We make facade-washing equipment and sell it through dealers to cleaning contractors. They want to wash walls and glass from the air, without scaffolding. Please design a large folding multirotor drone that washes through a hose from a ground pump.

1. We plan to build 4,000 a year. It is a premium product, but tooling and assembly must suit that number.
2. Our pump delivers 10 litres a minute, at 21 bar where it reaches the aircraft, through DN6 hose, 10 mm outside, with quarter-inch quick couplings. Expect surges of 80 bar. Nozzle fittings have G1/4 threads.
3. It carries 10 kg of hanging hose and water, a steady pull of 98 N.
4. Take-off mass, with that load, stays below the 25 kg class limit.
5. It flies on our dealers' battery: 44.4 V, 12 Ah, 4 kg, 151 x 195 x 70 mm. Plan for 3,800 W in loaded hover. We want 8 minutes of that, landing with a fifth of the charge left.
6. With blades turning it fits a coned-off square of 2.2 m.
7. Packed for the van it takes no more than 900 x 900 x 650 mm. One person makes it ready by hand, without tools.
8. If one motor or propeller fails, it must still come down under control.
9. The jet can be aimed 25 degrees to each side, 10 up and 25 down without turning the aircraft, and never strikes a propeller.
10. It holds place and heading beside a wall without constant correction.
11. It works in spray, detergent and sun.
12. Dealers change blades, and whatever needs regular cleaning, with ordinary hand tools.

We assemble and test in house, and have milling, turning, welding and a paint line. Regular suppliers cover plastics and rubber moulding, castings, forgings, sheet metal, extrusions, composites, springs, machined parts, electronics and cable sets.

The designer's answer:

**What has to be lifted**

The class limit sets the first budget. With 10 kg of hose and water, the aircraft and its battery may weigh just under 15 kg. I aim for 13.8 kg, so 23.8 kg takes off and hover needs 23.8 x 9.81 = 233 N.

Four rotors would be simplest, but losing one leaves no controlled descent. With six, I lose one and throttle back its opposite, and four must carry 58 N each. With eight, the seven left can balance lift, tilt and heading with about 41 N each at most. I choose eight rotors, each good for 50 N.

The 2.2 m square limits the propellers. I put the rotor axes on a 1.5 m circle and use 533 mm propellers. That needs a square of 1.92 m and leaves about 33 mm between the closest discs.

Each propeller gives about 29 N at 3,800 rpm, and 50 N for 1.3 N m at 5,000 rpm. Torque goes with thrust, so hover takes 0.75 N m. A direct-drive 6010 outrunner gives 0.8 N m continuously and 1.3 N m at its peak. At 130 rpm/V, 5,000 rpm needs 38.5 V, plus winding losses, of the battery's 44.4 V. No gearbox is needed. The rear rotors hover at 0.78 N m, so heat may yet demand a larger motor.

**Getting 1.5 m into the van**

Hinging eight arms at the body and folding them down fails on height. From the body's edge, 139 mm out, to a rotor is 611 mm. With the pod's 38 mm radius, the hinge would stand 649 mm above the ground, and the body's top would pass the 650 mm limit.

Instead, four fixed stems leave the body in an X. Each ends in a fork, 372 mm out, that carries two branches. These swing level and lie two abreast along the sides of a square, 60.5 mm apart. One folds 100.5 degrees and goes inside; the other folds 86.5 degrees and lies outside it. Folded, the aircraft is about 790 mm square and 578 mm high. Foam holders grip each pair of tubes and the blades over them.

The hinge must not carry flight loads. Its knuckle is 32 mm high and has 0.2 mm of play on a 4 mm pin, so a rotor 403 mm out could rock 0.2 / 32 x 403 = 2.5 mm each way. The pin therefore stands 16.5 mm beside the tube's axis, and the tube swings into an open half socket in the fork. A sleeve then slides over the joint and screws onto a coarse thread, 34 mm across with 5 mm pitch. Its 12 degree cone wedges socket and knuckle shut on the tube. An over-centre latch would be quicker, but would not close the socket all round. The thread rises only 2.8 degrees, so friction should hold it; vibration has to prove that. Drawn back, the sleeve screws over a small pin and cannot slide into the socket's way.

**Tubes, forks and frame**

The worst case for a stem is both rotors at 50 N. At the clamp's outer face the moment is 100 N x 0.566 m = 57 N m. A 38 x 1.5 mm tube has a section modulus of 1,510 mm³, which gives 38 MPa. A branch, 25 x 1.5 mm, sees 50 N x 0.366 m = 18 N m at the socket's mouth, or 30 MPa. Both are sawn from phenolic laminate tube. I ask the supplier for at least 120 MPa in bending. A dowel hole in each stem's tension side, inside the clamp, can triple its stress, at worst to 114 MPa, so the hole must move or the wall thicken. Stiffness worries me too, because soft arms would disturb the flight controller; their natural frequency is to be worked out.

Forks, knuckles, sleeves and pods are glass-filled nylon, PA6-GF30. At 16,000 forks and 32,000 of the others a year, moulding repays its tools and makes sockets, threads and wire ways in one piece. Their strength when moist, with creep and fatigue, is still to be calculated. The fork parts through its three axes, so each bore can draw its own slide. The sleeve's threads are cut on a lathe after moulding.

In the body, extruded aluminium clamp halves hold the stems between two 2 mm laminate plates, 42 mm apart. PC-ABS shells keep the weather out. They part in the stems' plane, so they close over the stems, and the cover laps the lower shell by 2 mm.

**Keeping the rotors cool and dry**

Each controller sits in the pod under its motor, which keeps the phase leads short. A sealed pod would trap the heat, so vanes in the bell draw filtered air from the nose through body and tubes, and blow it past the windings and out through a finned ring. A dam reaches up inside the bell and is meant to keep spray off the board. A thermal pad leads the transistors' heat to a die-cast aluminium cover. Whether all this sheds the 175 W that each pod may lose in hover must be worked out.

Blades are moulded in PA6-GF30, one tool for each hand. Hubs and clamp bars are 7075 forgings, machined where pins and blades seat. The blades swing on 6 mm steel pins, and a 30 N wave washer under each root keeps them where they are set.

**The hose must not pull on the nozzle**

The simplest route takes the hose straight to the nozzle's valve. There, 98 N would hang 62 mm from the tilt axis: 6.1 N m on a servo good for 2 N m steadily and 6 N m at its peak. So the hose hangs from a swivel on a crossbar between the skids, 6 mm ahead of the rotors' centre, and a slack whip hose feeds the valve. Now tilt must hold the recoil, 11 N x 58 mm = 0.64 N m, the nozzle's weight and the whip hose's stiffness. The lance's axis crosses the pan axis, so its recoil does not turn that.

The crossbar is a 16 x 1.5 mm aluminium tube. With the pull at the middle of 442 mm it sees 98 x 0.442 / 4 = 10.8 N m, or 48 MPa.

The lance is stainless, with a 7 mm bore. At 80 bar its thinnest wall, 2.2 mm under the thread, sees 8 x 7 / (2 x 2.2) = 13 MPa.

Four 20 mm legs lean out 18 degrees. A 2 g landing puts 117 N on each; at 130 mm from the socket's mouth that is 15 N m and 40 MPa.

**Power and wiring**

At the peak, eight motors draw 8 x 18 = 144 A. One 150 A anti-spark socket on a front leg takes the battery's plug. Two 6 AWG wires lead to a distribution board with a 20 A fuse for each rotor. Looms run inside stems and branches and bridge the hinges freely; a shallow wave in each branch takes up the slack. Two satellite antennas stand on opposite forks, 733 mm apart, to give heading as well as place. The compasses sit in the same masts, away from the heavy currents.

**Assembly and service**

Motors, pods and branches are built on the bench. Stems go into the frame, branches are pinned to the forks, and each loom is fed bare-ended down its stem and soldered to its controller. Top plate, lower shell, landing gear, tray and cover follow; the battery is strapped in last. One screw frees the grille and filter, and two free a pair of blades. A controller has to be unsoldered, and a broken fork takes its bonded stem with it. I accept both to save connectors and mass in the arms.

**Check against the brief**

The model that follows doesn't have the stop button asked for below, and it can't be released without it.

- 4,000 a year at a premium price: the processes suit it; not costed.
- Water: the 1.9 mm tip passes 10 litres a minute at 21 bar; losses in the whip hose are to be measured. At 80 bar the lance holds, at 13 MPa against a yield of about 205, the valve is rated at 100 bar, hose and swivel at 200. Nozzle coupler and hose tails see the same surges, and unrated ones could burst, so they too are bought for 200 bar. The assembled line is to be proof-tested.
- 98 N hose pull: met in the crossbar at 48 MPa, where 6063-T6 yields at 170; hook and posts, which also take 1.4 N m of twist, are to be tested.
- Below 25 kg: not shown. The 23.8 kg rests on a target; the parts must be weighed.
- 3,800 W in hover: the shafts take 0.75 N m x 398 rad/s x 8 = 2.4 kW, so motors and controllers must reach 63 per cent. To be tested.
- 8 minutes with a fifth left: missed. 0.8 x 533 Wh / 3,800 W is 6.7 minutes. A second battery would break the mass limit. A heavier one also raises the hover power, at 25 kg to 3,800 x (25 / 23.8)^1.5 = 4,090 W, and eight minutes then take 4,090 x 8 / 60 / 0.8 = 682 Wh. So I ask the buyer: will 6.7 minutes do, or can dealers stock a battery of at least 682 Wh that, with a tray to suit, adds less than 1.2 kg? The model still has the 533 Wh battery and the tray made for it.
- 2.2 m square: met at 1.92 m.
- Packed size: met at about 790 x 790 x 578 mm, against 900 x 900 x 650.
- Ready by hand: no step needs a tool; one person managing eight sleeves is to be tested.
- One rotor lost: thrust suffices at about 41 N, but that takes 1.1 N m, above the continuous rating. It must land before they overheat; that time has to be calculated, then flight-tested.
- Aim: travel met, 30 degrees to each side, 15 up and 30 down; whether the servos can bend the pressurised whip hose is to be tested. At full upward tilt the jet passes about 75 mm under the blades.
- Holding place and heading: not shown. A wall blocks satellites, and the model has a radar clip but no radar; a wall sensor must be added, then tested.
- Spray, detergent and sun: to be tested. The PC-ABS shells need UV-resistant paint, and I ask the buyer whether the battery, which stands uncovered, is sealed.
- Blades, filter and spray tip: met, with two screws, one screw and a quick coupler.

Some weak spots remain. With the washing gear's 2 A, the socket has only 4 A in hand at the peak, so the controllers must cap the current. Pulling its plug is the only way to cut the power, and there is no stop button. A hand reaching for the plug passes under turning blades, so the pilot's remote control must get a guarded stop button that halts all eight motors without help from the flight controller; its circuit has to be worked out. The battery sits 94 mm behind the centre, which costs each rear rotor about 1 N.

design.py (build123d, millimetres) builds the pieces and their assembly, and ends with product, the parts list, where each made piece names the folder of its shop programs. Its other words: bodies: what moves as one, the first standing still; joins: how the copies of a body hold; joints: a tree, each at 0 in the pose drawn; stops: copies that meet at the end of a range; followers: pushed along until they touch; order: each copy with the way it comes from, and how far; show: about six seconds of the product at work; limbs: a latch, tab or flap that bends as part of its piece; carries: the load of its use; yearly: how many are made in a year; spec: the ratings, loads, sizes and flows of such a product; drives: what moves each axis; tools: tool points with their payload; balances: it walks, flies, swims or balances; harnesses: wires and cables with their ends, holds and runs, cut to length. Part 1 of 4:

FILE: design.py
"""Folding eight-rotor washing drone, folded for transport, nose toward -y."""
import functools
import math

from build123d import *


# Arms. Stations along a branch count from its hinge pin.
ARM_Z = 472
STEM_D, STEM_WALL, STEM_FROM, STEM_L = 38, 1.5, 82, 285
BRANCH_D, BRANCH_WALL, BRANCH_L = 25, 1.5, 356
FORK_R, SPLAY = 372, 41.5
PIN_ALONG, PIN_ASIDE, PIN_D = 27, 16.5, 4
ROTOR_AT, CANT = 403, 3
FOLD_INNER, FOLD_OUTER = 100.5, 86.5

# Fork, knuckle and lock
BARREL_D, BARREL_MOUTH = 44, -45
DECK_SIDE = [(-40, -8, 6), (9, -44, 7), (21.5, -21.5, 3), (16.2, -16.2, 1), (27.2, -3.8, 5)]
DECK = DECK_SIDE + [(x, -y, r) for x, y, r in reversed(DECK_SIDE)]
DECK_IN, DECK_OUT, RIB_TOP = 17, 20.5, 22.3
STEM_BOLT_X, STEM_SCREW_X = -32, -11
FORK_BOSSES, BOSS_TOP, EYE_X = [(-20.5, -12.5), (-20.5, 12.5), (5.5, 0)], 26, 18.5
LEAD_HOLE = 5  # in the middle boss: passes a U.FL plug under a mast, and takes an M3 insert elsewhere
SOCKET_D, SOCKET_BORE, SOCKET_FLOOR, SOCKET_END, SOCKET_LIP = 30, 25.1, -5, 37.5, 5
CONE_L, CONE_TIP, CONE_ANGLE = 3, 14.2, 12  # the sleeve wedges this cone shut on the tube
THREAD_D, THREAD_PITCH, THREAD_FROM, THREAD_TURNS = 34, 5, 14, 2
THREAD_BORE, THREAD_ANGLE, RIDGE_TIP, GROOVE_TIP, SLEEVE_THREAD, RUN_OUT = 30.6, 55, 1, 1.2, 15, 6
WIRE_WAY = [(-8.5, 9.6, 5), (8.5, 9.6, 5), (8.5, 22, 5), (-8.5, 22, 5)]  # z, x: across the fork
KNUCKLE_R, KNUCKLE_HALF, RIVET_AT = 4, 16, 31
SLEEVE_L, SLEEVE_LOCKED = 45, 11.5
# Drawn back, the sleeve screws over a pin's head, so that it can't slide into the socket's way while the branch swings
PARK_AT, PARK_PIN, PARK_HEAD = THREAD_FROM + 13 * THREAD_PITCH, (1.6, 3), (2.8, 1)  # ISO 8746
LIP_BORE, LIP_L, LIP_LEAD, PARK_GROOVE_D, PARK_GROOVE_W = 25.4, 7.5, 1.7, 27.2, 3  # a square thread in the lip that guides the sleeve on the tube
COLLAR_W, LUG_OUT, LUG_HALF, SLIT = 11, 7, 5, 2
CATCH_TEETH = (25.3, 29.5)  # under the pod, one for each way that it is canted
MAST_X, MAST_TOP, MAST_LUG, RADOME_D, RADOME_TOP, ROD_L = -5.5, 64, 36, 28, 106, 94
ROD_STUD, ROD_STUD_L = 6, 6  # a rod aerial screws into an M6 insert, and its lead runs through the stud

# Motor pod and motor; heights count from the branch's axis
POD_R, POD_RIM, POD_WALL, POD_TOP, POD_BOTTOM, POD_FLAT = 38, 36.7, 2.5, 12, -18, 39.5
# the neck flares into the pod: station, half width, bottom, top, and fullness from round (2) toward square
NECK_FLARE = [(-56, 15.5, -15.5, 15.4, 2), (-51, 15.5, -15.6, 15, 2.15), (-46, 15.8, -15.9, 14, 2.45), (-42, 16.4, -16.5, 12.9, 2.8), (-38, 17.5, -17.2, 12, 3.2), (-34, 19.6, -17.7, 11.7, 3.8), (-30, 23, -17.7, 11.7, 4.4), (-26, 25.4, -17.6, 11.7, 4.6)]
POD_BAND = [(POD_R - 1, 5.5), (POD_R + 0.1, 5.5), (POD_R + 0.15, 1.5), (POD_R + 0.4, 1.5)]  # two seam lines above and below the parting
NECK_D, NECK_MOUTH, NECK_STEP, POD_LUGS, POD_PEG_X, POD_PEG_SEAT = 31, -89, -84, (-77, -63), -73, 14.7
POD_POSTS = [(30.5 * math.cos(math.radians(a)), 30.5 * math.sin(math.radians(a))) for a in (50, 130, 230, 310)]
LENS_W, LENS_H, LENS_Z = 44, 13, 0.5
ESC_Z, ESC_R, BOARD_T = -15, 34.5, 1.6
PAD_X, PAD_W, PAD_L, PAD_T, PAD_GAP = 11, 18, 30, 1, 0.8  # thermal pad under the transistors
AIR_X, AIR_W, AIR_L = 24.5, 6, 16  # slots for air and phase leads
DAM_R, DAM_TOP = 30, 24.4  # a wall round the slots, which reaches up inside the bell's skirt
GATE_FLAT = 35.9  # where the cover's gate is trimmed, under the neck
POD_DRAINS = [(-13, -29.5), (-13, 29.5)]  # one on the low side of either cant
SADDLE_X, SADDLE_H = -29.5, 14  # holds the loom on the board
SUPPLY_PADS, SIGNAL_PADS, PHASE_X, PHASE_PITCH = (-13, 3.9), (-21, 1.85), 26, 7  # solder pads
VENT_FINS, VENT_FLOOR, VENT_BAND = 28, 13.5, (18.5, 22.5)
MOTOR_PCD, FLANGE_D, FLANGE_TOP, STATOR_SEAT, BASE_TOP = 32, 42, 18.5, 24, 35
POD_DECK, RING_T, RING_SLEEVE = 9, 2, 6.4
BEARING, BEARING_Z = (8, 19, 6), (13.5, 29)  # 698
STATOR_D, STATOR_Z, STATOR_H = 60, 25, 10
BELL_D, BELL_SPIGOT, BELL_FROM, BELL_HUB, BELL_SEAM, BELL_TOP = 66, 63.6, 22, 36, 38, 46
SHAFT_FROM, SHAFT_TO, PILOT_D, SHAFT_RELIEF, CLIP_T = 11.2, 48.5, 9.5, 7.6, 0.7
SHAFT_HEAD, JOURNAL = PILOT_D - 0.03, BEARING[0] - 0.02  # slip fits in the propeller hub and the inner rings

# Propeller, 533 across: about 29 N at 3,800 rpm, and 50 N for 1.3 N m at 5,000 rpm.
PIVOT_R, PIVOT_D, PROP_SCREW_R, ROOT_W, ROOT_T, BLADE_STOPS = 22, 6, 10.5, 15, 5, (-127, 127)
HUB_T, SHIM_T, BAR_T, BAR_FLANGE, FORGE_STOCK = 3, 0.5, 4.5, 2.6, 1
WAVE_H = 0.8  # a wave spring, 1.2 high when free, presses each blade's root against the clamp bar with 30 N
PIVOT_L, PIVOT_DEPTH, PIVOT_FIT = 12, 2.4, 0.03  # the steel pivot pins are this tight in the hub, and this loose in the bar
BAR_SIDE = [(5.5, 4.9, 3), (9.5, 9.4, 3.5), (PIVOT_R + ROOT_W / 2, 7.6, 7)]  # waist, shoulder and end
RIB_SIDE = [(4.5, 3.2, 4), (8.5, 4.9, 4), (PIVOT_R + 5.8, 4.4, 4.2)]
TAB_HALF, TAB_FOOT, TAB_TOP, BLOCK_HALF = 2, 10, 6.2, (9.6, 4.6)  # the corners of the hub's block stop the blades
BLADE_Z = BELL_TOP + HUB_T + WAVE_H + SHIM_T + ROOT_T / 2
BAR_Z = BLADE_Z + ROOT_T / 2 + SHIM_T
# station from the pivot, leading and trailing edge across, their heights, thickness, camber
BLADE_ROWS = [(15, 6, -6, 0, 0, 3.4, 0), (24, 9.5, -13, 0.5, -2, 3.6, 0), (35, 13, -23, 1.8, -4.4, 3.6, 0.3), (48, 14, -31, 3, -9, 3.4, 1), (64, 14, -30.5, 3.2, -11, 3.2, 1.3),
              (85, 13.5, -27.5, 3, -8.6, 3, 1.1), (125, 12, -22.5, 2.4, -5.4, 2.6, 0.8), (185, 9.5, -15.5, 1.8, -2.8, 2, 0.3), (244.5, 7, -9, 1.3, -1.5, 1.4, 0)]
AEROFOIL = ((0, 0, 0), (0.02, 0.39, 0.1), (0.08, 0.72, 0.38), (0.2, 0.96, 0.78), (0.35, 1, 1), (0.55, 0.85, 0.93), (0.78, 0.5, 0.58), (1, 0, 0))  # shares of chord, thickness and camber
EDGE_WALL, EDGE_BEVEL, TRAILING_EDGE = 0.85, 1.2, 0.3  # the skins close to the thinnest wall that fills, and a short bevel makes the edge
TIP_STAGGER = 8

# The eight branches as they lie: fold, bearing of the clamp bar, bearing of the blade pair
POSE = [(FOLD_OUTER, 113, 2.5), (FOLD_OUTER, -21, 266), (FOLD_INNER, 12, 85), (FOLD_INNER, 61, 2),
        (FOLD_OUTER, -53, 186), (FOLD_INNER, -14, 95), (FOLD_OUTER, 28, 275), (FOLD_INNER, 73, 187.5)]
PAIRS = [(7, 0), (2, 1), (3, 4), (5, 6)]  # inner and outer branch of each side
HOLDER_T, HOLDER_TOP, HOLDER_BOTTOM, HOLDER_HALF = 28, 72.5, -27, 55
HOLDER_SLIT = [(HOLDER_HALF, 50.5, 2.5), (5, 48.6, 0.9), (5, 51, 0.9), (18, 53.6, 30), (38, 54.8, 40), (HOLDER_HALF, 52.5, 2.5)]  # its roof follows the blades' camber, and its mouth closes on them
HOLDER_SHIFT, HOLDER_MOUTH = (-18, -7, -2, -19), 17

# Body; heights count from the arms' plane
SHELL_X, SHELL_NOSE, SHELL_CORNER, SHELL_WALL, BELLY = 121, -131, 197, 2, -49
COVER_DRAFT, BELLY_DRAFT = 3, 7
# Cover and lower shell part in the arms' plane all round, so that they close over the stems
SEAM_LIP = 2  # the cover laps over the lower shell and sheds spray
ROOF = [(56, 28.7, 20), (69, 34.2, 14), (135, 23.7)]
KEEL_Z = -55
KEEL = [(67, KEEL_Z, 4), (135, -19)]
ARCH_X, CHIN_Z, CHEEK_LEAN, RECESS_LEAN = 53, -14, 15, 21  # under the visor the front falls back, and further between the two cheeks
COVER_SCREWS = [(-60, -118), (60, -118), (-66, 113), (66, 113), (99, 5), (-110, 5)]
NOSE_HALF, NOSE_WALL, NOSE_SCREWS, LAMP_X, LAMP_Y, EYE_Y = 65, 1.8, [(-54, -6), (54, -6)], 45.5, -3.6, -9
VISOR_TOP, VISOR_OUT, NOSE_FACE, BEZEL_OUT, EYE_OUT, EYE_LEAN = 6, 16, 12.5, 14.6, 23.2, 11
VISOR_BROW, SNOUT_BROW = [(5.7, 12), (2.4, VISOR_OUT)], [(5.5, 20), (1.2, 26.5)]  # height and reach of the two edges of each bevel
VISOR_ENDS = [[(NOSE_HALF, -12, 3), (NOSE_HALF, 6, 3), (55.5, 6, VISOR_OUT)], [(NOSE_HALF, 3.5, 3), (63.5, VISOR_TOP, 1.5), (56.5, *VISOR_BROW[0])]]  # three corners of each facet
SNOUT_FLANKS = [[(13.6, -21, NOSE_FACE), (18, *VISOR_BROW[1]), (13.3, *SNOUT_BROW[1])], [(16.5, *VISOR_BROW[0]), (11, *SNOUT_BROW[0]), (13.6, *SNOUT_BROW[1])]]
NOSE_ROOT = [(13.5, -22, 2.8), (15.5, -16.5, 2.8), (21, -16.5, 2.8), (25, -12, 2.8), (NOSE_HALF, -12, 4), (NOSE_HALF, VISOR_TOP, 2)]
CAMERA_SEAT, CAMERA_T, CAMERA_SCREWS = 5, 1.2, [(-22, -6), (22, -6)]
LAMP_SEAT, GRILLE_HALF, GRILLE_LOW, GRILLE_CHIN, GRILLE_T, PAD_HALF, PAD_LOW = 8.5, 48, -39, -42.5, 6, 50.5, -41
WINDOW_SILL, MESH_HOLE, MESH_PITCH, MESH_Z = -36.4, 2.3, 3.3, (3, 4.1)
GRILLE_WINDOWS = [(9, 2, 3), (22.2, 3, 5), (37, 3, 6)]  # middle, and the mesh's columns and rows
GRILLE_SCREW, GRILLE_PEGS = (0, -28), [(-45, -27), (45, -27)]  # under the snout, and in the wall
NOSE_GASKET_T, NOSE_RIM, NOSE_BOSS = 2, 1.3, 5.8  # the housing stands on its bosses, and its rim squeezes the gasket
BAFFLE_Y, BELLY_DRAINS = -106, [(x, y) for x in (-67, 67) for y in (-108, 108)] + [(0, -111), (0, 105)]
PLATE_T, PLATE_X, PLATE_CORNER = 2, 115, 186
CLAMP_H, CLAMP_W, CLAMP_L, BOLT_ASIDE, BOLT_PITCH = 21, 54, 40, 23, 28
PILLARS = [(x, y) for y in (-92, -15, 91) for x in (-42, 42)]  # the rear four carry the tray
DIMPLE_D = 16  # each pillar stands in a dimple as deep as the keels
LIMITER_D, LIMITER_BORE, LIMITER_FIT = 6.5, 4.5, 0.05  # a metal sleeve in each dimple takes the screw's preload past the plastic
STACK_R, PDB_Z, PDB_T, PDB_HALF, FC_Z, FC_HALF = 40, -16, 2, 50, 2, 33
MODULE_X, MODULE, MODULE_SCREW_Y = 88, (36, 44, 14), 15
LOOM_D, LOOM_ASIDE, LOOM_Z, COAX_ASIDE, COAX_Z = 7, 7, -8, 3.5, 12  # holes of the stem grommets
INLET_X, BATTERY_PADS = 92, [(-4.95, 4.95), (4.95, -4.95)]  # cable ways through the belly, and where the supply is soldered
INLET_FLANGE, SUPPLY_INLET, PAYLOAD_INLET = 40, (7, 13, 42, (-4.6, 4.6)), (4.8, 9, 30, (0,))  # their grommets: bore, length, lean, places of the bores

# Landing gear
LEG_D, LEG_WALL, LEG_Y, LEG_LEAN = 20, 1.5, 50, 18
SKID_X, SKID_Z, SKID_FROM, SKID_L, CAP_L = 240, 16, -246, 446, 48
LEG_FROM, LEG_L, LEG_BOLTS = 13, 433, (32, 429)
LEG_SEAT, LEG_DRILL, LEAD_IN = 20.2, 20, 0.5  # the socket leaves a glue line round the tube
BAR_D, BAR_HEIGHT, BAR_Y, BAR_L, BAR_SCREW_X = 16, 80, -20, 464, 221
CLIP_W, PORT_AT, PORT_ASIDE, PORT_FACE = 16, 404, -20, -26

# Tray and washing gear
TRAY_Z, TRAY_HALF, TRAY_FROM, TRAY_TO = 319, 97.5, -118, 194
CHEEK_T, CHEEK_BEND, CHEEK_Y, CHEEK_HALF = 2, 2, (TRAY_FROM + TRAY_TO) / 2, 128
WEB_HALF, CHEEK_RIM = 63, 12  # before and behind its web, a cheek is only a low rim along the tray
CHEEK_LINE = [(x, z - CHEEK_T / 2) for x, z in ((32, ARM_Z + KEEL_Z), (77, ARM_Z + KEEL_Z), (101.5, TRAY_Z - PLATE_T), (86, TRAY_Z - PLATE_T))]
CHEEK_WINDOW = (64, 60)
TRAY_SCREWS = [(x, CHEEK_Y + y) for x in (-91.5, 91.5) for y in (-118, -36, 36, 118)]
BATTERY, BATTERY_Y, STRAPS, STRAP_W, MAT = (151, 195, 70), 94, (72, 156), 20, (40, 186, 5)
BATTERY_FRONT, BATTERY_BACK = BATTERY_Y - BATTERY[1] / 2, BATTERY_Y + BATTERY[1] / 2
BULKHEAD_T, BULKHEAD_RIM, BULKHEAD_FROM, BULKHEAD_BOLTS = 2.2, 16, TRAY_Z + 8, (-29, 32)
LEAD_X, LEAD_Z = 40, TRAY_Z + 58  # where the battery's lead leaves it
STOP_ANGLE, STOP_L, STOP_SCREWS = (20, 15, 2), 50, [(-16, -12), (16, -12)]  # the lip behind the battery
STOP_Y = BATTERY_BACK + STOP_ANGLE[2] + 0.5
BOX, BOX_AT, BOX_SCREWS = (66, 44, 82), (-67, -50), [(-82, -50), (-58, -37), (-44, -64)]
BOX_DROP = 3  # on spacers, under the cheek's flange
GUN_Y, SERVO, HORN_D, HORN_T, HORN_PCD, SERVO_SCREWS = 10, (30, 62, 48), 24, 4, 16, [(-9, -8), (9, -8), (-9, 38), (9, 38)]
TILT_Z, YOKE_T, YOKE_HALF, YOKE_W = 228, 2, 28, 32
CRADLE_TOP, CRADLE_GAP = 198, 40
CRADLE = [(-22, -62, 6), (22, -62, 6), (62, -22, 12), (62, 30, 12), (30, 62, 8), (-30, 62, 8), (-62, 30, 12), (-62, -22, 12)]
CRADLE_POSTS = [(s * x, y) for s in (-1, 1) for x, y in ((30, -41), (52, -14), (44, 34))]
TILT_SCREWS, VALVE_SCREWS = [(x, y) for x in (-16, 16) for y in (-9, 9)], [(-9, 8), (9, 8)]
VALVE_L, LANCE_L, PIPE_THREAD = 56, 78, (13.16, 1.337)  # G1/4
HOSE_D, HOSE_BORE, TAIL_L = 10, 6, 26  # DN6 pressure hose, and its crimped tails
SWIVEL_DROP, SWIVEL_SEAT, SWIVEL_STUD, SWIVEL_RING, SWIVEL_L = 26, 2.4, 8, (4, 20), 36  # the hose inlet on the back of the hook
SIGHT_SCREWS = [(-18, TRAY_FROM + 8), (18, TRAY_FROM + 8)]

REAM_STOCK, REAM_SHORT = 0.25, 0.5  # a reamer takes this off the diameter, and stops this short of the drill
BOND = 0.08  # least glue line
CUT, KEEP = Mode.SUBTRACT, Mode.INTERSECT
ALONG_X, ALONG_Y = Plane.YZ, Plane.ZX


def sin(a):
    return math.sin(math.radians(a))


def cos(a):
    return math.cos(math.radians(a))


def tan(a):
    return math.tan(math.radians(a))


CLAMP_R = LEG_Y / cos(45) + BOLT_ASIDE + BOLT_PITCH / 2
CLAMP_BOLTS = [(a * BOLT_PITCH / 2, b * BOLT_ASIDE) for a in (-1, 1) for b in (-1, 1)]
FRAME_BOLTS = [((CLAMP_R + u) * cos(a) - v * sin(a), (CLAMP_R + u) * sin(a) + v * cos(a)) for a in (-45, 45, 135, 225) for u, v in CLAMP_BOLTS]
FOOT_HOLES = [FRAME_BOLTS[4], FRAME_BOLTS[6], (FRAME_BOLTS[6][0], 2 * LEG_Y - FRAME_BOLTS[6][1])]
FOOT_BOLTS = [(a * FOOT_HOLES[2][0], b * FOOT_HOLES[2][1]) for a, b in ((1, -1), (1, 1), (-1, 1), (-1, -1))]
FOOT_T, UNDER = 4, -CLAMP_H - PLATE_T
PILLAR_L = UNDER - KEEL_Z - SHELL_WALL
LEG_TOP = (ARM_Z + UNDER - SKID_Z) / cos(LEG_LEAN)
LEG_TOP_X = SKID_X - LEG_TOP * sin(LEG_LEAN)
STACK = [(STACK_R * cos(a), STACK_R * sin(a)) for a in (0, 90, 180, 270)]
PIN_SPAN = 2 * (FORK_R * cos(45) + PIN_ALONG * sin(45 - SPLAY) - PIN_ASIDE * cos(45 - SPLAY))
TUBE_GAP = PIN_SPAN * sin((FOLD_INNER - FOLD_OUTER) / 2)
COLLAR_AT = PIN_SPAN * cos((FOLD_INNER - FOLD_OUTER) / 2) - ROTOR_AT
COLLAR_TURN = 2.6  # brings the barb to the canted pod's teeth
SLEEVE_AT = COLLAR_AT - COLLAR_W / 2 - SLEEVE_L
LOCK_TURN = 360 * (SLEEVE_AT - SLEEVE_LOCKED) / THREAD_PITCH
PAN_Z, BOX_BACK = TRAY_Z - PLATE_T - SERVO[2] - HORN_T, BOX_AT[1] + BOX[1] / 2


# ---------------------------------------------------------------- drafted features

def outline(corners, inset=0.0):
    """A wire round anticlockwise corners (x, y, radius), moved inward by inset."""
    spots, arcs = [Vector(c[0], c[1]) for c in corners], []
    for k, corner in enumerate(corners):
        a, b = (spots[k] - spots[k - 1]).normalized(), (spots[(k + 1) % len(spots)] - spots[k]).normalized()
        turn = math.atan2(a.cross(b).Z, a.dot(b))
        inward = Vector(-a.Y - b.Y, a.X + b.X).normalized()
        tip = spots[k] + inward * (inset / math.cos(turn / 2))
        if len(corner) < 3 or not corner[2]:
            arcs.append([tip])
            continue
        hand = math.copysign(1, turn)
        r = max(corner[2] - hand * inset, 0.2)
        reach = r * abs(math.tan(turn / 2))
        arcs.append([tip - a * reach, tip + inward * (hand * r * (1 / math.cos(turn / 2) - 1)), tip + b * reach])
    edges = []
    for before, arc in zip(arcs[-1:] + arcs, arcs):
        if (arc[0] - before[-1]).length > 1e-6:
            edges.append(Edge.make_line(before[-1], arc[0]))
        if len(arc) == 3:
            edges.append(Edge.make_three_point_arc(*arc))
    return Wire(edges)


def oblong(x0, x1, y0, y1, r=0):
    return [(x0, y0, r), (x1, y0, r), (x1, y1, r), (x0, y1, r)]


def mirrored(half):
    """Corners of the +x half, going up, and their mirror image."""
    return half + [(-c[0], *c[1:]) for c in reversed(half)]


def slab(corners, z0, z1, draft=0.0, inset=0.0, on=Plane.XY, part=None):
    """A prism from z0 to z1 that narrows by draft away from z0, or both ways from the parting height."""
    widest = z0 if part is None else part
    levels = sorted({z0, widest, z1})
    return Solid.make_loft([on.offset(z) * outline(corners, inset + abs(z - widest) * tan(draft)) for z in levels], ruled=True)


def peg(d, z0, z1, at=(0, 0), draft=0.0, on=Plane.XY):
    """A round boss or core pin, d across at z0, that narrows by draft toward z1."""
    base = Plane(on.from_local_coords((*at, z0)), x_dir=on.x_dir, z_dir=on.z_dir * math.copysign(1, z1 - z0))
    h = abs(z1 - z0)
    return Solid.make_cone(d / 2, d / 2 - h * tan(draft), h, base) if draft else Solid.make_cylinder(d / 2, h, base)


def turned(profile, on=Plane.XY):
    """A solid of revolution from anticlockwise corners (radius, height, corner radius)."""
    return on * Solid.revolve(Plane.XZ * Face(outline(profile)), 360, Axis.Z)


def rib(a, b, w, z0, z1):
    way = Vector(*b) - Vector(*a)
    return slab(oblong(0, way.length, -w / 2, w / 2), z0, z1, 3, on=Plane((*a, 0), x_dir=way, z_dir=(0, 0, 1)))


def faceted(block, facets, inset=0.0):
    """Cuts each facet, given by three anticlockwise corners, off the +x side and its mirror image off the other."""
    for corners in facets:
        for side in (1, -1):
            a, b, c = (Vector(side * x, y, z) for x, y, z in corners)
            block = block.split(Plane(a, z_dir=(b - a).cross(c - a) * side).offset(-inset), Keep.BOTTOM)
    return block.solid()


def crowned(block, radius, on=Plane.XY):
    """Rounds the edges of a block's uppermost face."""
    return block.fillet(radius, block.faces().sort_by(Axis(on.origin, on.z_dir))[-1].edges())


def coved(block, radius, floor):
    """Stands a rib or wall on the plane floor, and rounds its root; the patch under it sinks into the floor."""
    body = block.split(floor).solid()
    sole = body.faces().sort_by(Axis(floor.origin, floor.z_dir))[0]
    patch = Solid.extrude(Face(sole.outer_wire().offset_2d(1.8 * radius)), -floor.z_dir / 2)
    body = body.fuse(patch).solid()
    return body.fillet(radius, [edge for face in body.faces() for wire in face.inner_wires() for edge in wire.edges()])


def corner_round(a, b, radius, start, end):
    """Fills the inside corner between two flat faces, from start to end along the line in which their planes meet."""
    line, reach, lean = a.intersect(b), 1.5 * radius, 90 - a.z_dir.get_angle(b.z_dir)
    along = b.z_dir.cross(a.z_dir).normalized()
    section = Plane(line.position - along * line.position.dot(along), x_dir=a.z_dir.cross(along), z_dir=along)
    return slab([(-0.4, -0.4), (reach, 0), (0, 0, radius), (-reach * tan(lean), reach)], start, end, on=section)


def split_ring(d, w, wall=3):
    """A clamp band round a tube of diameter d along z, with two lugs toward +x, before it is bored and slit."""
    r = d / 2 + wall
    band = turned([(0, -w / 2), (r - w / 2 * tan(1), -w / 2), (r, 0), (r - w / 2 * tan(1), w / 2), (0, w / 2)])
    return band.fuse(slab(oblong(d / 2, d / 2 + LUG_OUT + 4.5, -LUG_HALF, LUG_HALF, 1), -4.5, 4.5, 0.6, part=0))


def ring_cores(d, w):
    """The bore, slit and screw hole of a clamp band."""
    grow = w / 2 * tan(0.55)
    return [turned([(0, -w / 2), (d / 2 + grow, -w / 2), (d / 2, 0), (d / 2 + grow, w / 2), (0, w / 2)]),
            slab(oblong(0, d / 2 + 14, -SLIT / 2, SLIT / 2), -w / 2 - 1, w / 2 + 1, -0.6, part=0),
            peg(3.4, -8, 8, (0, d / 2 + LUG_OUT), on=ALONG_Y)]


def reamed(d, mouth, floor, on=Plane.XY, stock=REAM_STOCK):
    """A reamed seat, and the drill's cone beyond it."""
    r = d / 2 - stock / 2
    return turned([(0, mouth), (d / 2, mouth), (d / 2, floor), (r, floor), (r, floor + REAM_SHORT), (0, floor + REAM_SHORT + r / tan(59))], on)


def tube(d, wall, length):
    return peg(d, 0, length, on=ALONG_X).cut(peg(d - 2 * wall, 0, length, on=ALONG_X))


# ---------------------------------------------------------------- body

def shell_plan(nose):
    return mirrored([(SHELL_CORNER + nose, nose, 12), (SHELL_X, SHELL_X - SHELL_CORNER, 16), (SHELL_X, SHELL_CORNER - SHELL_X, 16), (68, SHELL_CORNER - 68, 10), (56, 118, 8)])


SHELL_PLAN = shell_plan(SHELL_NOSE)
END_VIEW = Plane.XZ
NOSE = Plane((0, SHELL_NOSE, 0), x_dir=(1, 0, 0), z_dir=(0, -cos(BELLY_DRAFT), -sin(BELLY_DRAFT)))
WELL = [(75, 44, 4), (97, 23, 4), (114.5, 23, 3), (114.5, 72, 3), (109.5, 77, 3), (97, 77, 4), (75, 56, 4)]


def quartered(shape):
    half = [shape, shape.mirror(Plane.XZ)]
    return half + [s.mirror(Plane.YZ) for s in half]


@functools.cache
def cover_form(inset):
    roof = slab(mirrored([(135, -20)] + ROOF[::-1]), -150, 150, inset=inset, on=END_VIEW)
    form = (slab(SHELL_PLAN, 0, 40, COVER_DRAFT, inset) & roof).solid()
    walls = [f for f in form.faces() if abs(f.normal_at().Z) < 0.2]
    return form.fillet(4.5 - inset, [e for f in walls for e in f.edges() if e.bounding_box().min.Z > 10])


def chin_face(lean):
    return Plane((0, SHELL_NOSE - CHIN_Z * tan(BELLY_DRAFT), CHIN_Z), x_dir=(1, 0, 0), z_dir=(0, -cos(lean), -sin(lean)))


@functools.cache
def belly_form(inset):
    """Two keels end in the pointed cheeks; between these the front is recessed, and a pad in the recess carries the grille."""
    keel = slab(mirrored([(ARCH_X, BELLY, 8), *KEEL, (135, 20)]), -150, 150, inset=inset, on=END_VIEW)
    fall = tan(CHEEK_LEAN) - tan(BELLY_DRAFT)
    hull = Solid.make_loft([Pos(0, 0, z) * outline(shell_plan(SHELL_NOSE + fall * max(CHIN_Z - z, 0)), inset - z * tan(BELLY_DRAFT)) for z in (KEEL_Z - 1, CHIN_Z, 0)], ruled=True)
    form = (hull & keel).solid()
    floor = [edge for face in form.faces() if face.normal_at().Z < -0.7 for edge in face.edges()]
    form = form.fillet(3.2 - inset, [edge for edge in floor if floor.count(edge) == 1])
    recess = slab(oblong(-ARCH_X, ARCH_X, -60, -3), -inset, 6, -62, -inset * tan(14), on=chin_face(RECESS_LEAN))
    pad = slab(mirrored([(PAD_HALF - 0.6, PAD_LOW, 3.4), (PAD_HALF + 0.2, CHIN_Z + 6, 3.4)]), -12, -inset * cos(BELLY_DRAFT), inset=inset, on=NOSE)
    return form.cut(recess).fuse(crowned(pad, inset / 2, NOSE) if inset else pad)


def stem_ports():
    return [Rot(0, 0, 45 + 90 * k) * peg(STEM_D + 4, 128, 145, on=ALONG_X) for k in range(4)]


def make_top_cover():
    seat = CLAMP_H + PLATE_T
    with BuildPart() as p:
        add(cover_form(0))
        add(cover_form(SHELL_WALL).cut(*(peg(9.4, seat, 36, at, -2) for at in COVER_SCREWS)), mode=CUT)
        add(slab(SHELL_PLAN, 0, SEAM_LIP + 0.3, COVER_DRAFT, SHELL_WALL / 2 - 0.1), mode=CUT)
        add([peg(6.2, seat + 1.4, 36, at, -2) for at in COVER_SCREWS], mode=CUT)
        add([peg(3.4, seat - 1, 36, at) for at in COVER_SCREWS], mode=CUT)
        add(stem_ports(), mode=CUT)
    return p.part


WIRE_WINDOW = mirrored([(8, -18, 2), (8, -9, 2), (48.5, -9, 2), (48.5, -2.5, 2)])  # behind the nose housing


def nose_openings(z0=-4, z1=2):
    """Air windows, wire window, and holes for screws and pegs in the front wall, drawn straight ahead."""
    def facing(x, y):
        return Plane(NOSE.from_local_coords((x, y, 0)), x_dir=(1, 0, 0), z_dir=(0, -1, 0))
    return [*[slab(oblong(-17, 17, -6, 6, 2), z0, z1, -1, on=facing(x, -30.5)) for x in (-24, 24)], slab(WIRE_WINDOW, z0 - 2, z1, -1, on=facing(0, 0)),
            *[peg(3.4, z0, z1, on=facing(*at)) for at in NOSE_SCREWS + GRILLE_PEGS]]


def belly_openings(z0=KEEL_Z - 1):
    """Leg wells, cable ways, seats of the sleeves under the pillars, and drains."""
    return [*quartered(slab(WELL, UNDER, z0, -1)), *[slab(oblong(x - 11, x + 11, -half, half, 7), -33, z0, -4) for x, half in ((INLET_X, 14), (-INLET_X, 8))],
            *[peg(LIMITER_D - LIMITER_FIT, KEEL_Z + SHELL_WALL, z0, at) for at in PILLARS], *[peg(3, (KEEL_Z + 2 if x else BELLY) + SHELL_WALL, z0, (x, y), -4) for x, y in BELLY_DRAINS]]


def dimples(inset):
    r, depth = DIMPLE_D / 2 - inset * tan(30), BELLY - KEEL_Z
    root = r + depth * tan(30)
    return [Pos(x, y, KEEL_Z + inset) * turned([(0, 0), (r, 0, 3 - inset), (root, depth + 0.02, 1.2 + inset), (root + 2.2, depth + 0.1), (0, depth + 0.5)]) for x, y in PILLARS]


def belly_moulding():
    wall = [(72.5, 43, 5), (96, 20.5, 5), (128, 20.5, 3), (128, 79.5, 3), (96, 79.5, 5), (72.5, 57, 5)]
    (x0, z0, _), (x1, z1) = KEEL
    slope, floor, cove = Plane((x0, 0, z0), z_dir=(z0 - z1, 0, x1 - x0)).offset(SHELL_WALL), Plane.XY.offset(BELLY + SHELL_WALL), SHELL_WALL / 2
    flank, recess = Plane((SHELL_X - SHELL_WALL, 0, 0), z_dir=(-cos(BELLY_DRAFT), 0, sin(BELLY_DRAFT))), chin_face(RECESS_LEAN)
    under_pad = Plane(NOSE.from_local_coords((0, PAD_LOW, 0)), z_dir=-NOSE.y_dir)
    wells = [w & belly_form(1) for w in quartered(coved(slab(wall, 0, KEEL_Z, -1, -UNDER * tan(1)), cove, slope).split(Plane.XY.offset(UNDER), Keep.BOTTOM))]
    with BuildPart() as p:
        add([belly_form(0), *dimples(0)])
        add([belly_form(SHELL_WALL), *dimples(SHELL_WALL)], mode=CUT)
        add(wells + quartered(corner_round(Plane.XY.offset(UNDER), flank, cove, 21, 69)))
        add([corner_round(floor, -recess.offset(-SHELL_WALL), cove, 2 - ARCH_X, ARCH_X - 2), corner_round(under_pad, recess, cove, 4 - PAD_HALF, PAD_HALF - 4)])
        add(coved(slab(oblong(-39, 39, BAFFLE_Y - 0.8, BAFFLE_Y + 0.8, 0.7), BELLY + 1, -26, 0.6), cove, floor))  # stops what splashes through the filter
        add(slab(SHELL_PLAN, 0, SEAM_LIP, COVER_DRAFT, SHELL_WALL / 2 + 0.1).cut(slab(SHELL_PLAN, 0, SEAM_LIP, -1, SHELL_WALL)))
        add(belly_openings() + nose_openings() + stem_ports(), mode=CUT)
    return p.part


def make_lower_shell():
    moulding = belly_moulding()
    with BuildPart() as p:
        add(moulding)
        add(peg(4.2, 1, -SHELL_WALL - 1, GRILLE_SCREW, on=NOSE), mode=CUT)  # for a press nut
    return p.part


def inlet_face(lean):
    return Plane((0, 0, 0), x_dir=(cos(lean), 0, sin(lean)), z_dir=(-sin(lean), 0, cos(lean)))


def inlet_grommet(bore, length, lean, bores):
    """z along the cable; the flange is bonded over a cable way in the belly."""
    with BuildPart() as p:
        add([peg(bore + 4, -length, length, (0, y), -2) for y in bores])
        split(bisect_by=inlet_face(lean), keep=Keep.BOTTOM)
        add(peg(INLET_FLANGE, 0, -2, draft=lean + 5, on=inlet_face(lean)))
        add([peg(bore, -length, length, (0, y), -1) for y in bores], mode=CUT)
    return p.part


def make_supply_grommet():
    return inlet_grommet(*SUPPLY_INLET)


def make_payload_grommet():
    return inlet_grommet(*PAYLOAD_INLET)


EYE = Plane((0, EYE_Y, EYE_OUT), x_dir=(1, 0, 0), z_dir=(0, -sin(EYE_LEAN), cos(EYE_LEAN)))


def nose_side(brow, face, lean, inset):
    """Side view of the visor or the snout. Outside, the bevel runs on past the face and ends in a lip; inside, a round stands for both."""
    (top, top_out), (low, out) = brow
    lip = [(top, top_out, 0.9), (low, out, 0.6), (low - 1, out, 0.4), (low - 1.2, face + (low - 1.2) * tan(lean), 0.6)]
    hollow = [(top, face + top * tan(lean), 2.8 + face - top_out if lean else 0)]
    return slab([(-30, -4), (VISOR_TOP + 0.1, -4), *(hollow if inset else lip), (-30, face - 30 * tan(lean))], -70, 70, inset=inset, on=ALONG_X)


VISOR, SNOUT = (VISOR_BROW, NOSE_FACE, 0), (SNOUT_BROW, EYE_OUT - EYE_Y * tan(EYE_LEAN), EYE_LEAN)


def nose_block(plan, side, facets, inset=0.0):
    return faceted(slab(mirrored(plan), -1, 28, 1.5, inset - tan(1.5)) & nose_side(*side, inset), facets, inset)


def nose_form(inset):
    plan = NOSE_ROOT[:-1] + [(NOSE_HALF, 10)]
    return nose_block(plan, VISOR, VISOR_ENDS, inset).fuse(nose_block(plan, SNOUT, SNOUT_FLANKS, inset))


def nose_hollow():
    """The rooms behind the visor, the step under it and the snout, each with rounded corners."""
    chin, _, step, _, end, _ = (corner[:2] for corner in NOSE_ROOT)
    rooms = [nose_block([end, (NOSE_HALF, 10)], VISOR, VISOR_ENDS[:1], NOSE_WALL), nose_block([step, (29, -7.5), (29, 0)], VISOR, [], NOSE_WALL),
             nose_block([chin, (21.4, 10)], SNOUT, SNOUT_FLANKS, NOSE_WALL)]
    return [room.fillet(1.5, [edge for edge in room.edges() if edge.center().Z > -0.9]) for room in rooms]


def nose_seat():
    """The room under the housing's rim; above the seam it leans back with the cover."""
    return slab([(-60, -30), (30, -30), (30, NOSE_RIM - 30 * tan(BELLY_DRAFT + COVER_DRAFT)), (0, NOSE_RIM), (-60, NOSE_RIM)], -100, 100, on=ALONG_X)


def make_nose_housing():
    lamps, floor = [(s * LAMP_X, LAMP_Y) for s in (-1, 1)], NOSE_FACE - NOSE_WALL + 0.3
    with BuildPart() as p:
        add(nose_form(0))
        add([*nose_hollow(), nose_seat()], mode=CUT)
        add([peg(NOSE_BOSS, 0, floor, at, -0.6) for at in NOSE_SCREWS] + [peg(7.6, LAMP_SEAT, floor, at, -2) for at in lamps] + [peg(4.4, CAMERA_SEAT, floor, at, -1) for at in CAMERA_SCREWS])
        add([slab(oblong(x - 5.8, x + 5.8, y - 5.8, y + 5.8, 2), NOSE_FACE - 0.2, BEZEL_OUT, 10) for x, y in lamps] + [peg(17, -0.2, 0.8, draft=30, on=EYE)])
        add([peg(2.5, 0, 9, at, 1) for at in NOSE_SCREWS] + [peg(1.8, CAMERA_SEAT, CAMERA_SEAT + 5.6, at, 0.6) for at in CAMERA_SCREWS], mode=CUT)
        add([peg(5 + 2 * BOND, BEZEL_OUT, LAMP_SEAT, at, -1) for at in lamps] + [peg(12.2, EYE_OUT + 3, EYE_OUT - 4, (0, EYE_Y), -0.6)], mode=CUT)
    return p.part


def make_nose_gasket():
    with BuildPart() as p:
        with BuildSketch():
            add(Face(outline(mirrored(NOSE_ROOT))))
            add(Face(outline(WIRE_WINDOW)), mode=CUT)
            with Locations(*NOSE_SCREWS):
                Circle(NOSE_BOSS / 2 + 0.1, mode=CUT)
        extrude(amount=NOSE_GASKET_T)
    return p.part


GRILLE = mirrored([(35.5, GRILLE_CHIN, 2.6), (38.5, GRILLE_LOW, 1), (GRILLE_HALF, GRILLE_LOW, 2.6), (GRILLE_HALF, NOSE_ROOT[3][1] - 0.3, 2.6), *((x + 0.2, y - 0.3, 2.6) for x, y, _ in NOSE_ROOT[3::-1])])


def make_grille():
    """Upright bars stand before a moulded mesh."""
    back, front = MESH_Z
    windows = [(s * x, WINDOW_SILL + rows * MESH_PITCH / 2, columns, rows) for x, columns, rows in GRILLE_WINDOWS for s in (-1, 1)]
    with BuildPart() as p:
        add(crowned(slab(GRILLE, 0, GRILLE_T, 2), 0.8))
        add(crowned(slab(GRILLE, 0, back, 2, 1.5), 0.8), mode=CUT)
        add([peg(8, back, 0, GRILLE_SCREW, 2)] + [peg(3.2, back, -SHELL_WALL, at, 2) for at in GRILLE_PEGS])
        add([peg(3.4, front, 0, GRILLE_SCREW, -1), peg(6.2, front, GRILLE_T, GRILLE_SCREW, -3)], mode=CUT)
        for x, y, columns, rows in windows:
            w, h = columns * MESH_PITCH / 2, rows * MESH_PITCH / 2
            add(slab(oblong(x - w, x + w, y - h, y + h, 0.8), front, GRILLE_T, -5, 0.2), mode=CUT)
            with Locations((x, y)), GridLocations(MESH_PITCH, MESH_PITCH, columns, rows):
                add(slab(oblong(-MESH_HOLE / 2, MESH_HOLE / 2, -MESH_HOLE / 2, MESH_HOLE / 2), front, back, 2), mode=CUT)
    return p.part


def make_filter():
    with BuildPart() as p:
        with BuildSketch():
            add(Face(outline(mirrored([(43, GRILLE_LOW + 1.8, 1), (43, NOSE_ROOT[3][1] - 2.2, 1), *((x + 1.4, y - 2.2, 2) for x, y, _ in NOSE_ROOT[3::-1])]))))
            with Locations((0, GRILLE_SCREW[1] + 4)):
                SlotOverall(16.4, 8.4, rotation=90, mode=CUT)
        extrude(amount=4)
    return p.part


def make_gasket():
    with BuildPart() as p:
        with BuildSketch():
            RectangleRounded(108, 128, 30)
            RectangleRounded(94, 114, 23, mode=CUT)
        extrude(amount=5.5)  # the cover squeezes it to 3.7
    return p.part


def plate(corners, holes, windows=()):
    with BuildPart() as p:
        with BuildSketch():
            add(Face(outline(corners)))
            for window in windows:
                add(Face(outline(window)), mode=CUT)
            for d, spots in holes.items():
                with Locations(*spots):
                    Circle(d / 2, mode=CUT)
        extrude(amount=PLATE_T)
    return p.part


MODULE_SCREWS = [(x, y) for x in (MODULE_X, -MODULE_X) for y in (-MODULE_SCREW_Y, MODULE_SCREW_Y)]
PLATE_SIDE = [(PLATE_X, PLATE_X - PLATE_CORNER, 6), (PLATE_X, PLATE_CORNER - PLATE_X, 6)]
STOP_HOLES = [(x, STOP_Y + y) for x, y in STOP_SCREWS]
# outline, holes by diameter, windows
TOP_PLATE = (mirrored([(PLATE_CORNER - 124, -124, 5), *PLATE_SIDE, (66, PLATE_CORNER - 66, 4), (56, 110, 6)]), {3.4: FRAME_BOLTS, 4.2: COVER_SCREWS}, [oblong(-45, 45, -55, 55, 22)])
BOTTOM_PLATE = (mirrored([(PLATE_CORNER - 108, -108, 6), *PLATE_SIDE, (PLATE_CORNER - 108, 108, 6)]), {3.4: FRAME_BOLTS, 4.2: FOOT_BOLTS + STACK + MODULE_SCREWS, 4.5: PILLARS},
                [oblong(-30, 32, -30, 30, 12), oblong(48, 64, -12, 12, 6)])
TRAY = (oblong(-TRAY_HALF, TRAY_HALF, TRAY_FROM, TRAY_TO, 5), {3.4: BOX_SCREWS + SIGHT_SCREWS + STOP_HOLES + [(x, GUN_Y + y) for x, y in SERVO_SCREWS], 4.2: TRAY_SCREWS},
        [oblong(x - 2.5, x + 2.5, y - 13, y + 13, 2.2) for x in (-77, 77) for y in STRAPS])
CRADLE_PLATE = (CRADLE, {3.4: CRADLE_POSTS + TILT_SCREWS + VALVE_SCREWS}, [])


def make_top_plate():
    return plate(*TOP_PLATE)


def make_bottom_plate():
    return plate(*BOTTOM_PLATE)


def make_tray():
    return plate(*TRAY)


def make_cradle_plate():
    return plate(*CRADLE_PLATE)


def clamp_section():
    with BuildSketch() as s:
        add(Face(outline(oblong(-CLAMP_W / 2, CLAMP_W / 2, 0.5, CLAMP_H, 0.8))))
        Circle(STEM_D / 2, mode=CUT)
    return s.face()


def make_stem_clamp():
    with BuildPart() as p:
        extrude(ALONG_X * clamp_section(), CLAMP_L / 2, both=True)
        with Locations(*CLAMP_BOLTS):
            Hole(1.7)
        Hole(1.5)
    return p.part


def make_stem_collar():
    r = STEM_D / 2
    with BuildPart() as p:
        add(turned([(r - 0.4, -7), (r + 2.05, -7), (r + 2.05, 0), (r + 4, 0), (r + 4, 2.6, 1.5), (r - 0.4, 2.6)]))
    return p.part


def make_stem_grommet():
    """The plugs go through its air window, and each lead is then pressed through a slit into its hole."""
    r = STEM_D / 2 - STEM_WALL
    with BuildPart() as p:
        add(turned([(0, -2), (r + 1.5, -2), (r + 1.5, 0), (r + 0.3, 0), (r + 0.3, 5), (r - 0.6, 6), (r - 2.2, 6), (r - 2.5, 1), (0, 1)]))
        with BuildSketch():
            with Locations((0, 3)):
                RectangleRounded(26, 11, 4)
            for d, x, y in ((LOOM_D, -LOOM_ASIDE, LOOM_Z), (LOOM_D, LOOM_ASIDE, LOOM_Z), (1.6, -COAX_ASIDE, COAX_Z), (2.6, COAX_ASIDE, COAX_Z)):
                with Locations((x, y)):
                    Circle(d / 2)
                with Locations((x, y / 2)):
                    Rectangle(max(0.8, d / 4), abs(y))
        extrude(amount=2, both=True, mode=CUT)
    return p.part


# ---------------------------------------------------------------- stems and forks

STEM_HOLES = [(CLAMP_R - STEM_FROM, 3.1, (-1,)), (FORK_R + STEM_BOLT_X - STEM_FROM, 3.2, (1, -1)), (FORK_R + STEM_SCREW_X - STEM_FROM, 2.3, (1,))]
STEM_END = STEM_FROM + STEM_L - FORK_R


def make_stem():
    with BuildPart() as p:
        add(tube(STEM_D, STEM_WALL, STEM_L))
        add([peg(d, 0, way * STEM_D, (x, 0)) for x, d, ways in STEM_HOLES for way in ways], mode=CUT)
    return p.part


def socket_place(side):
    """x along the open branch from its pin, y toward the pin."""
    return Rot(0, 0, side * SPLAY) * Pos(PIN_ALONG, 0, 0) * Rot(90 - 90 * side, 0, 0)


def lock_cone(x):
    """Radius and station of a point on the cone that socket and knuckle share."""
    return CONE_TIP + (SOCKET_END - x) * tan(CONE_ANGLE), x


SOCKET_NOSE = [lock_cone(SOCKET_END - CONE_L), lock_cone(SOCKET_END), (0, SOCKET_END)]


def helical(section, z, start, sweep_angle):
    """Sweeps corners (radius, height) about z at the lock's pitch; the helix crosses +x at height z."""
    path = Wire([Edge.make_helix(THREAD_PITCH, THREAD_PITCH * sweep_angle / 360, section[0][0])])
    return Pos(0, 0, z + THREAD_PITCH * start / 360) * Rot(0, 0, start) * Solid.sweep(Plane.XZ * Face(outline(section)), path, is_frenet=True)


def thread_tooth(crest, tip, z, start, sweep_angle):
    """An arc of the lock thread."""
    root = SOCKET_D / 2 - 0.6
    half = tip / 2 + (crest - root) * tan(THREAD_ANGLE / 2)
    return helical([(root, -half), (crest, -tip / 2), (crest, tip / 2), (root, half)], z, start, sweep_angle)


def thread_ridges(start, sweep_angle):
    """The lock thread's ridges over that arc, counted from +y about x."""
    return [ALONG_X.location * thread_tooth(THREAD_D / 2 - 0.2, RIDGE_TIP, THREAD_FROM + THREAD_PITCH * turn, start, sweep_angle) for turn in range(THREAD_TURNS)]


SEAT_R = SOCKET_BORE / 2
SEAT = [(-SEAT_R, 0.2 - SEAT_R, SEAT_R - 0.2), (20, -SEAT_R - 0.34), (20, SEAT_R + 0.34), (-SEAT_R, SEAT_R - 0.2, SEAT_R - 0.2)]  # the knuckle wedges into its taper


def socket_cores(side, to=SOCKET_END + 1):
    """Open seat, hinge pocket and wire way of one socket; all draw sideways."""
    place, seat = socket_place(side), slab(SEAT, SOCKET_FLOOR, to, on=ALONG_X)
    wide = DECK_IN + (to - SOCKET_FLOOR) * tan(0.8)
    pocket = slab([(-DECK_IN, SOCKET_FLOOR), (DECK_IN, SOCKET_FLOOR), (wide, to), (-wide, to)], SOCKET_LIP, to, on=ALONG_Y)
    return [place * seat, place * pocket, slab(WIRE_WAY, 0, side * 26, -0.6, on=ALONG_Y)]


def behind_floors(wall):
    """The wedge on the stem's side of both socket floors."""
    tip = (PIN_ALONG + SOCKET_FLOOR - wall) / cos(SPLAY)
    return slab([(-120, -60), (tip - 60 * tan(SPLAY), -60), (tip, 0), (tip - 60 * tan(SPLAY), 60), (-120, 60)], -40, 40)


def deck_gap():
    return slab(oblong(-55, 55, -DECK_IN - 0.2, DECK_IN + 0.2), 30, BARREL_MOUTH, -0.52, on=ALONG_X) & behind_floors(3)

def stem_core():
    r, depth = STEM_D / 2 + BOND, STEM_END - BARREL_MOUTH
    return turned([(0, BARREL_MOUTH), (r + depth * tan(0.52), BARREL_MOUTH), (r, STEM_END), (r - 0.8, STEM_END), (r - 1.2, 30), (0, 30)], ALONG_X) & behind_floors(3)


def make_fork():
    pins = [tuple((socket_place(side) * Pos(0, PIN_ASIDE)).position)[:2] for side in (-1, 1)]
    barrel = peg(BARREL_D - 0.6, BARREL_MOUTH, 30, draft=-0.52, on=ALONG_X) & behind_floors(1.5) & slab(oblong(-60, 40, -40, 40), -RIB_TOP + 0.4, RIB_TOP - 0.4)
    r = SOCKET_D / 2
    socket = turned([(0, SOCKET_FLOOR - 1), (r + 0.8, SOCKET_FLOOR - 1), (r + 0.6, 10), (r + 0.1, 11), *SOCKET_NOSE], ALONG_X).fuse(*thread_ridges(60, 240))
    with BuildPart() as p:
        add(slab(DECK, -RIB_TOP, RIB_TOP, 1, part=0))
        for up in (1, -1):
            add(slab(DECK, up * DECK_OUT, up * 24, -3, 2.6), mode=CUT)
        add(turned(oblong(0, BARREL_D / 2 + 0.8, BARREL_MOUTH, BARREL_MOUTH + 2.5), ALONG_X))  # the rim is left off between the decks
        add(deck_gap(), mode=CUT)
        add([barrel] + [socket_place(side) * socket for side in (-1, 1)])
        for up in (1, -1):
            low, high = up * (DECK_OUT - 0.5), up * RIB_TOP
            add([rib(pin, (x, 0), 2.2, low, high) for pin in pins for x in (STEM_BOLT_X, STEM_SCREW_X)])
            add([peg(d, low, high, at, 3) for d, at in [(10, pins[0]), (10, pins[1]), (10, (STEM_BOLT_X, 0)), (10, (STEM_SCREW_X, 0)), (14, (EYE_X, 0))]])
        add([peg(d, DECK_OUT - 0.5, BOSS_TOP, at, 2) for d, at in zip((7.4, 7.4, 8.6), FORK_BOSSES)])
        add(peg(10.5, RIB_TOP, RIB_TOP - 0.8, (EYE_X, 0), 3), mode=CUT)
        add(stem_core(), mode=CUT)
        add(socket_cores(-1) + socket_cores(1), mode=CUT)
        with Locations(*pins):
            Hole(PIN_D / 2 + 0.03)
        with Locations((STEM_BOLT_X, 0)):
            Hole(1.6)
        add([peg(2.4, 10, 30, (STEM_SCREW_X, 0)), peg(2.4, 10, 30, (EYE_X, 0)), peg(LEAD_HOLE, 10, 30, FORK_BOSSES[2]), peg(ROD_STUD + 1, -10, -30, (EYE_X, 0))], mode=CUT)
        add([peg(2.5, BOSS_TOP, BOSS_TOP - 8.2, at, 1) for at in FORK_BOSSES[:2]], mode=CUT)
    return p.part


def make_knuckle():
    r, out, back = BRANCH_D / 2, SOCKET_D / 2, -2.8
    heel = math.degrees(math.acos((SOCKET_FLOOR + 2) / 4.5)) - FOLD_INNER  # meets the socket's floor when fully folded; 2 degrees on, the pod lands on the next stem
    shell = turned([(0, 0), (out + 0.1, 0), (out + 0.1, 11), *SOCKET_NOSE], Plane((0, 0, 0), x_dir=(0, -1, 0), z_dir=(1, 0, 0)))
    saddle = shell.fuse(*thread_ridges(315, 90)) & slab(oblong(-10.8, 10.8, 1, SOCKET_END - 0.5), SOCKET_LIP + 1, 20, 1, on=ALONG_Y)
    block = slab([(back + 0.3, 0.2 - r), (-0.2, 0.2 - r), (0, SOCKET_LIP + 1), (7, SOCKET_LIP + 1), (6.1, PIN_ASIDE + 2.5), (0, PIN_ASIDE + 2.5), (back, PIN_ASIDE)], -r - 1, r + 1)
    with BuildPart() as p:
        add([saddle, block & slab(SEAT, -4, 8, on=ALONG_X)])
        add([peg(2 * KNUCKLE_R, -KNUCKLE_HALF, KNUCKLE_HALF, (0, PIN_ASIDE)), peg(4, -12, 12, (4.5 * cos(heel), PIN_ASIDE + 4.5 * sin(heel)))])
        add([peg(BRANCH_D + 0.1, 0, 40, on=ALONG_X), peg(20, -4, 1, on=ALONG_X)], mode=CUT)
        with Locations((0, PIN_ASIDE)):
            Hole(PIN_D / 2 + 0.1)
        add(Pos(RIVET_AT, 0, 0) * turned([(0, 10), (1.5, 10), (1.5, 13.4), (2.8, 14.7), (2.9, 18), (0, 18)], ALONG_Y), mode=CUT)
    return p.part


PIN_GROOVE = (-2 * RIB_TOP - 0.85, -2 * RIB_TOP - 0.2)  # for DIN 6799 3.2
PIN_PROFILE = [(0, -47.5), (1.6, -47.5), (PIN_D / 2, -47.1), (PIN_D / 2, 0), (3.6, 0), (3.6, 0.9), (2.8, 1.6), (0, 1.6)]


def make_hinge_pin():
    with BuildPart() as p:
        add(turned(PIN_PROFILE))
        add(turned(oblong(1.6, 3, *PIN_GROOVE)), mode=CUT)
    return p.part


def branch_holes(side):
    """Station, diameter and outward direction."""
    return [(RIVET_AT, 2.9, (0, side, 0)), (PARK_AT, PARK_PIN[0], (0, side, 0)), (ROTOR_AT + POD_PEG_X, 2.3, (0, -sin(side * CANT), cos(CANT)))]


def branch(side):
    with BuildPart() as p:
        add(tube(BRANCH_D, BRANCH_WALL, BRANCH_L))
        add([peg(d, 0, BRANCH_D, on=Plane((x, 0, 0), z_dir=way)) for x, d, way in branch_holes(side)], mode=CUT)
    return p.part


def make_left_branch():
    return branch(1)


def make_right_branch():
    return branch(-1)


SLEEVE_BORE = 30.1  # as moulded
THREAD_CHAMFER = (THREAD_D - THREAD_BORE) / 2 + 0.1  # takes the feather off the last turn
GROOVE_FROM = THREAD_FROM - SLEEVE_LOCKED + 0.18  # locked, the flanks that pull are in touch
PARK_GROOVE_FROM = PARK_AT - SLEEVE_LOCKED - 7 * THREAD_PITCH


def sleeve_moulding():
    """Its cone meets the socket's at SLEEVE_LOCKED; a twentieth of a turn more closes the socket on the tube."""
    cone = [(radius, x - SLEEVE_LOCKED) for radius, x in (lock_cone(SOCKET_END - CONE_L - 0.5), lock_cone(SOCKET_END + 1.5))]
    tail = [(18.6, 31), (17.6, 33), (17.55, 37), (17.15, 37.4), (17.1, 40.5), (16.7, 40.9), (16.6, SLEEVE_L, 1.2)]
    root, crest = PARK_GROOVE_D / 2 + 0.08, LIP_BORE / 2
    lip = [(root, SLEEVE_L - LIP_L - LIP_LEAD), (crest + 0.08, SLEEVE_L - LIP_L), (crest, SLEEVE_L - LIP_LEAD), (root, SLEEVE_L)]
    with BuildPart() as p:
        add(turned([(0, 0), (20, 0), (20, 2.5), (19.3, 3), *tail, (0, SLEEVE_L)]))
        with PolarLocations(0, 6):
            add(slab([(17, -7), (21.3, -5, 1), (21.3, 5, 1), (17, 7)], 0, 2.4, 1))
            add(slab([(16, -6.5), (20.1, -5, 0.8), (20.1, 5, 0.8), (16, 6.5)], 2, 30, 1))
            add([slab([(19, y - 1), (20.65, y - 0.55), (20.65, y + 0.55), (19, y + 1)], 2, 29, 0.6) for y in (-3.3, -1.1, 1.1, 3.3)])
        add(turned([(0, 0), (THREAD_D / 2 + 0.4, 0), (SLEEVE_BORE / 2 + 0.1, 1.3), *cone, *lip, (0, SLEEVE_L)]), mode=CUT)
    return p.part


def make_lock_sleeve():
    moulding, bore, root, last = sleeve_moulding(), THREAD_BORE / 2, THREAD_D / 2, SLEEVE_THREAD + RUN_OUT
    with BuildPart() as p:  # the thread is cut, and runs out into a groove
        add(moulding)
        add(turned([(0, 0), (bore, 0), (bore, SLEEVE_THREAD - THREAD_CHAMFER), (root + 0.1, SLEEVE_THREAD), (root + 0.1, last), (0, last)]), mode=CUT)
        for turn in range(-1, 3):
            add(thread_tooth(root, GROOVE_TIP, GROOVE_FROM + THREAD_PITCH * turn, 20, 360), mode=CUT)
        for turn in range(3):
            add(helical(oblong(BRANCH_D / 2, PARK_GROOVE_D / 2, -PARK_GROOVE_W / 2, PARK_GROOVE_W / 2), PARK_GROOVE_FROM + THREAD_PITCH * turn, 20, 360), mode=CUT)
    return p.part


def make_stop_collar():
    """z along the branch, x down. The neighbouring pod goes in under the finger, and the arm's barb snaps 1.4 deep behind its teeth: about 15 N to pull out."""
    arm = [(20, 1.2), (29.4, 1.2, 3), (26.2, 33, 6), (25.6, 41, 0.5), (24.4, 41, 0.5), (20.7, 35.6, 0.3), (20.7, 35.1, 0.3), (23.9, 32.4, 1), (26.2, 4.9, 2), (20, 4.9)]
    finger = [(-15, 2), (-10.7, 2), (-10.7, 21.3, 0.5), (-12.9, 21.3), (-12.9, 24.4), (-13.8, 26, 0.4), (-15, 26, 0.4)]  # a step for each cant
    with BuildPart() as p:
        add(split_ring(BRANCH_D, COLLAR_W))
        add(slab(arm, -COLLAR_W / 2, COLLAR_W / 2, 0.6, part=0))
        add(slab(finger, -2.7, 2.7, 0.6, part=0))
        add(slab(oblong(-2, 2, 14, TUBE_GAP - POD_FLAT - 0.25, 1), -4, 4, 0.6, part=0))
        add(ring_cores(BRANCH_D, COLLAR_W), mode=CUT)
    return p.part


MAST_SCREWS = [(x - MAST_X, y) for x, y in FORK_BOSSES[:2] + [(EYE_X, 0)]]
MAST_SEATS = (BOSS_TOP, BOSS_TOP, RIB_TOP)
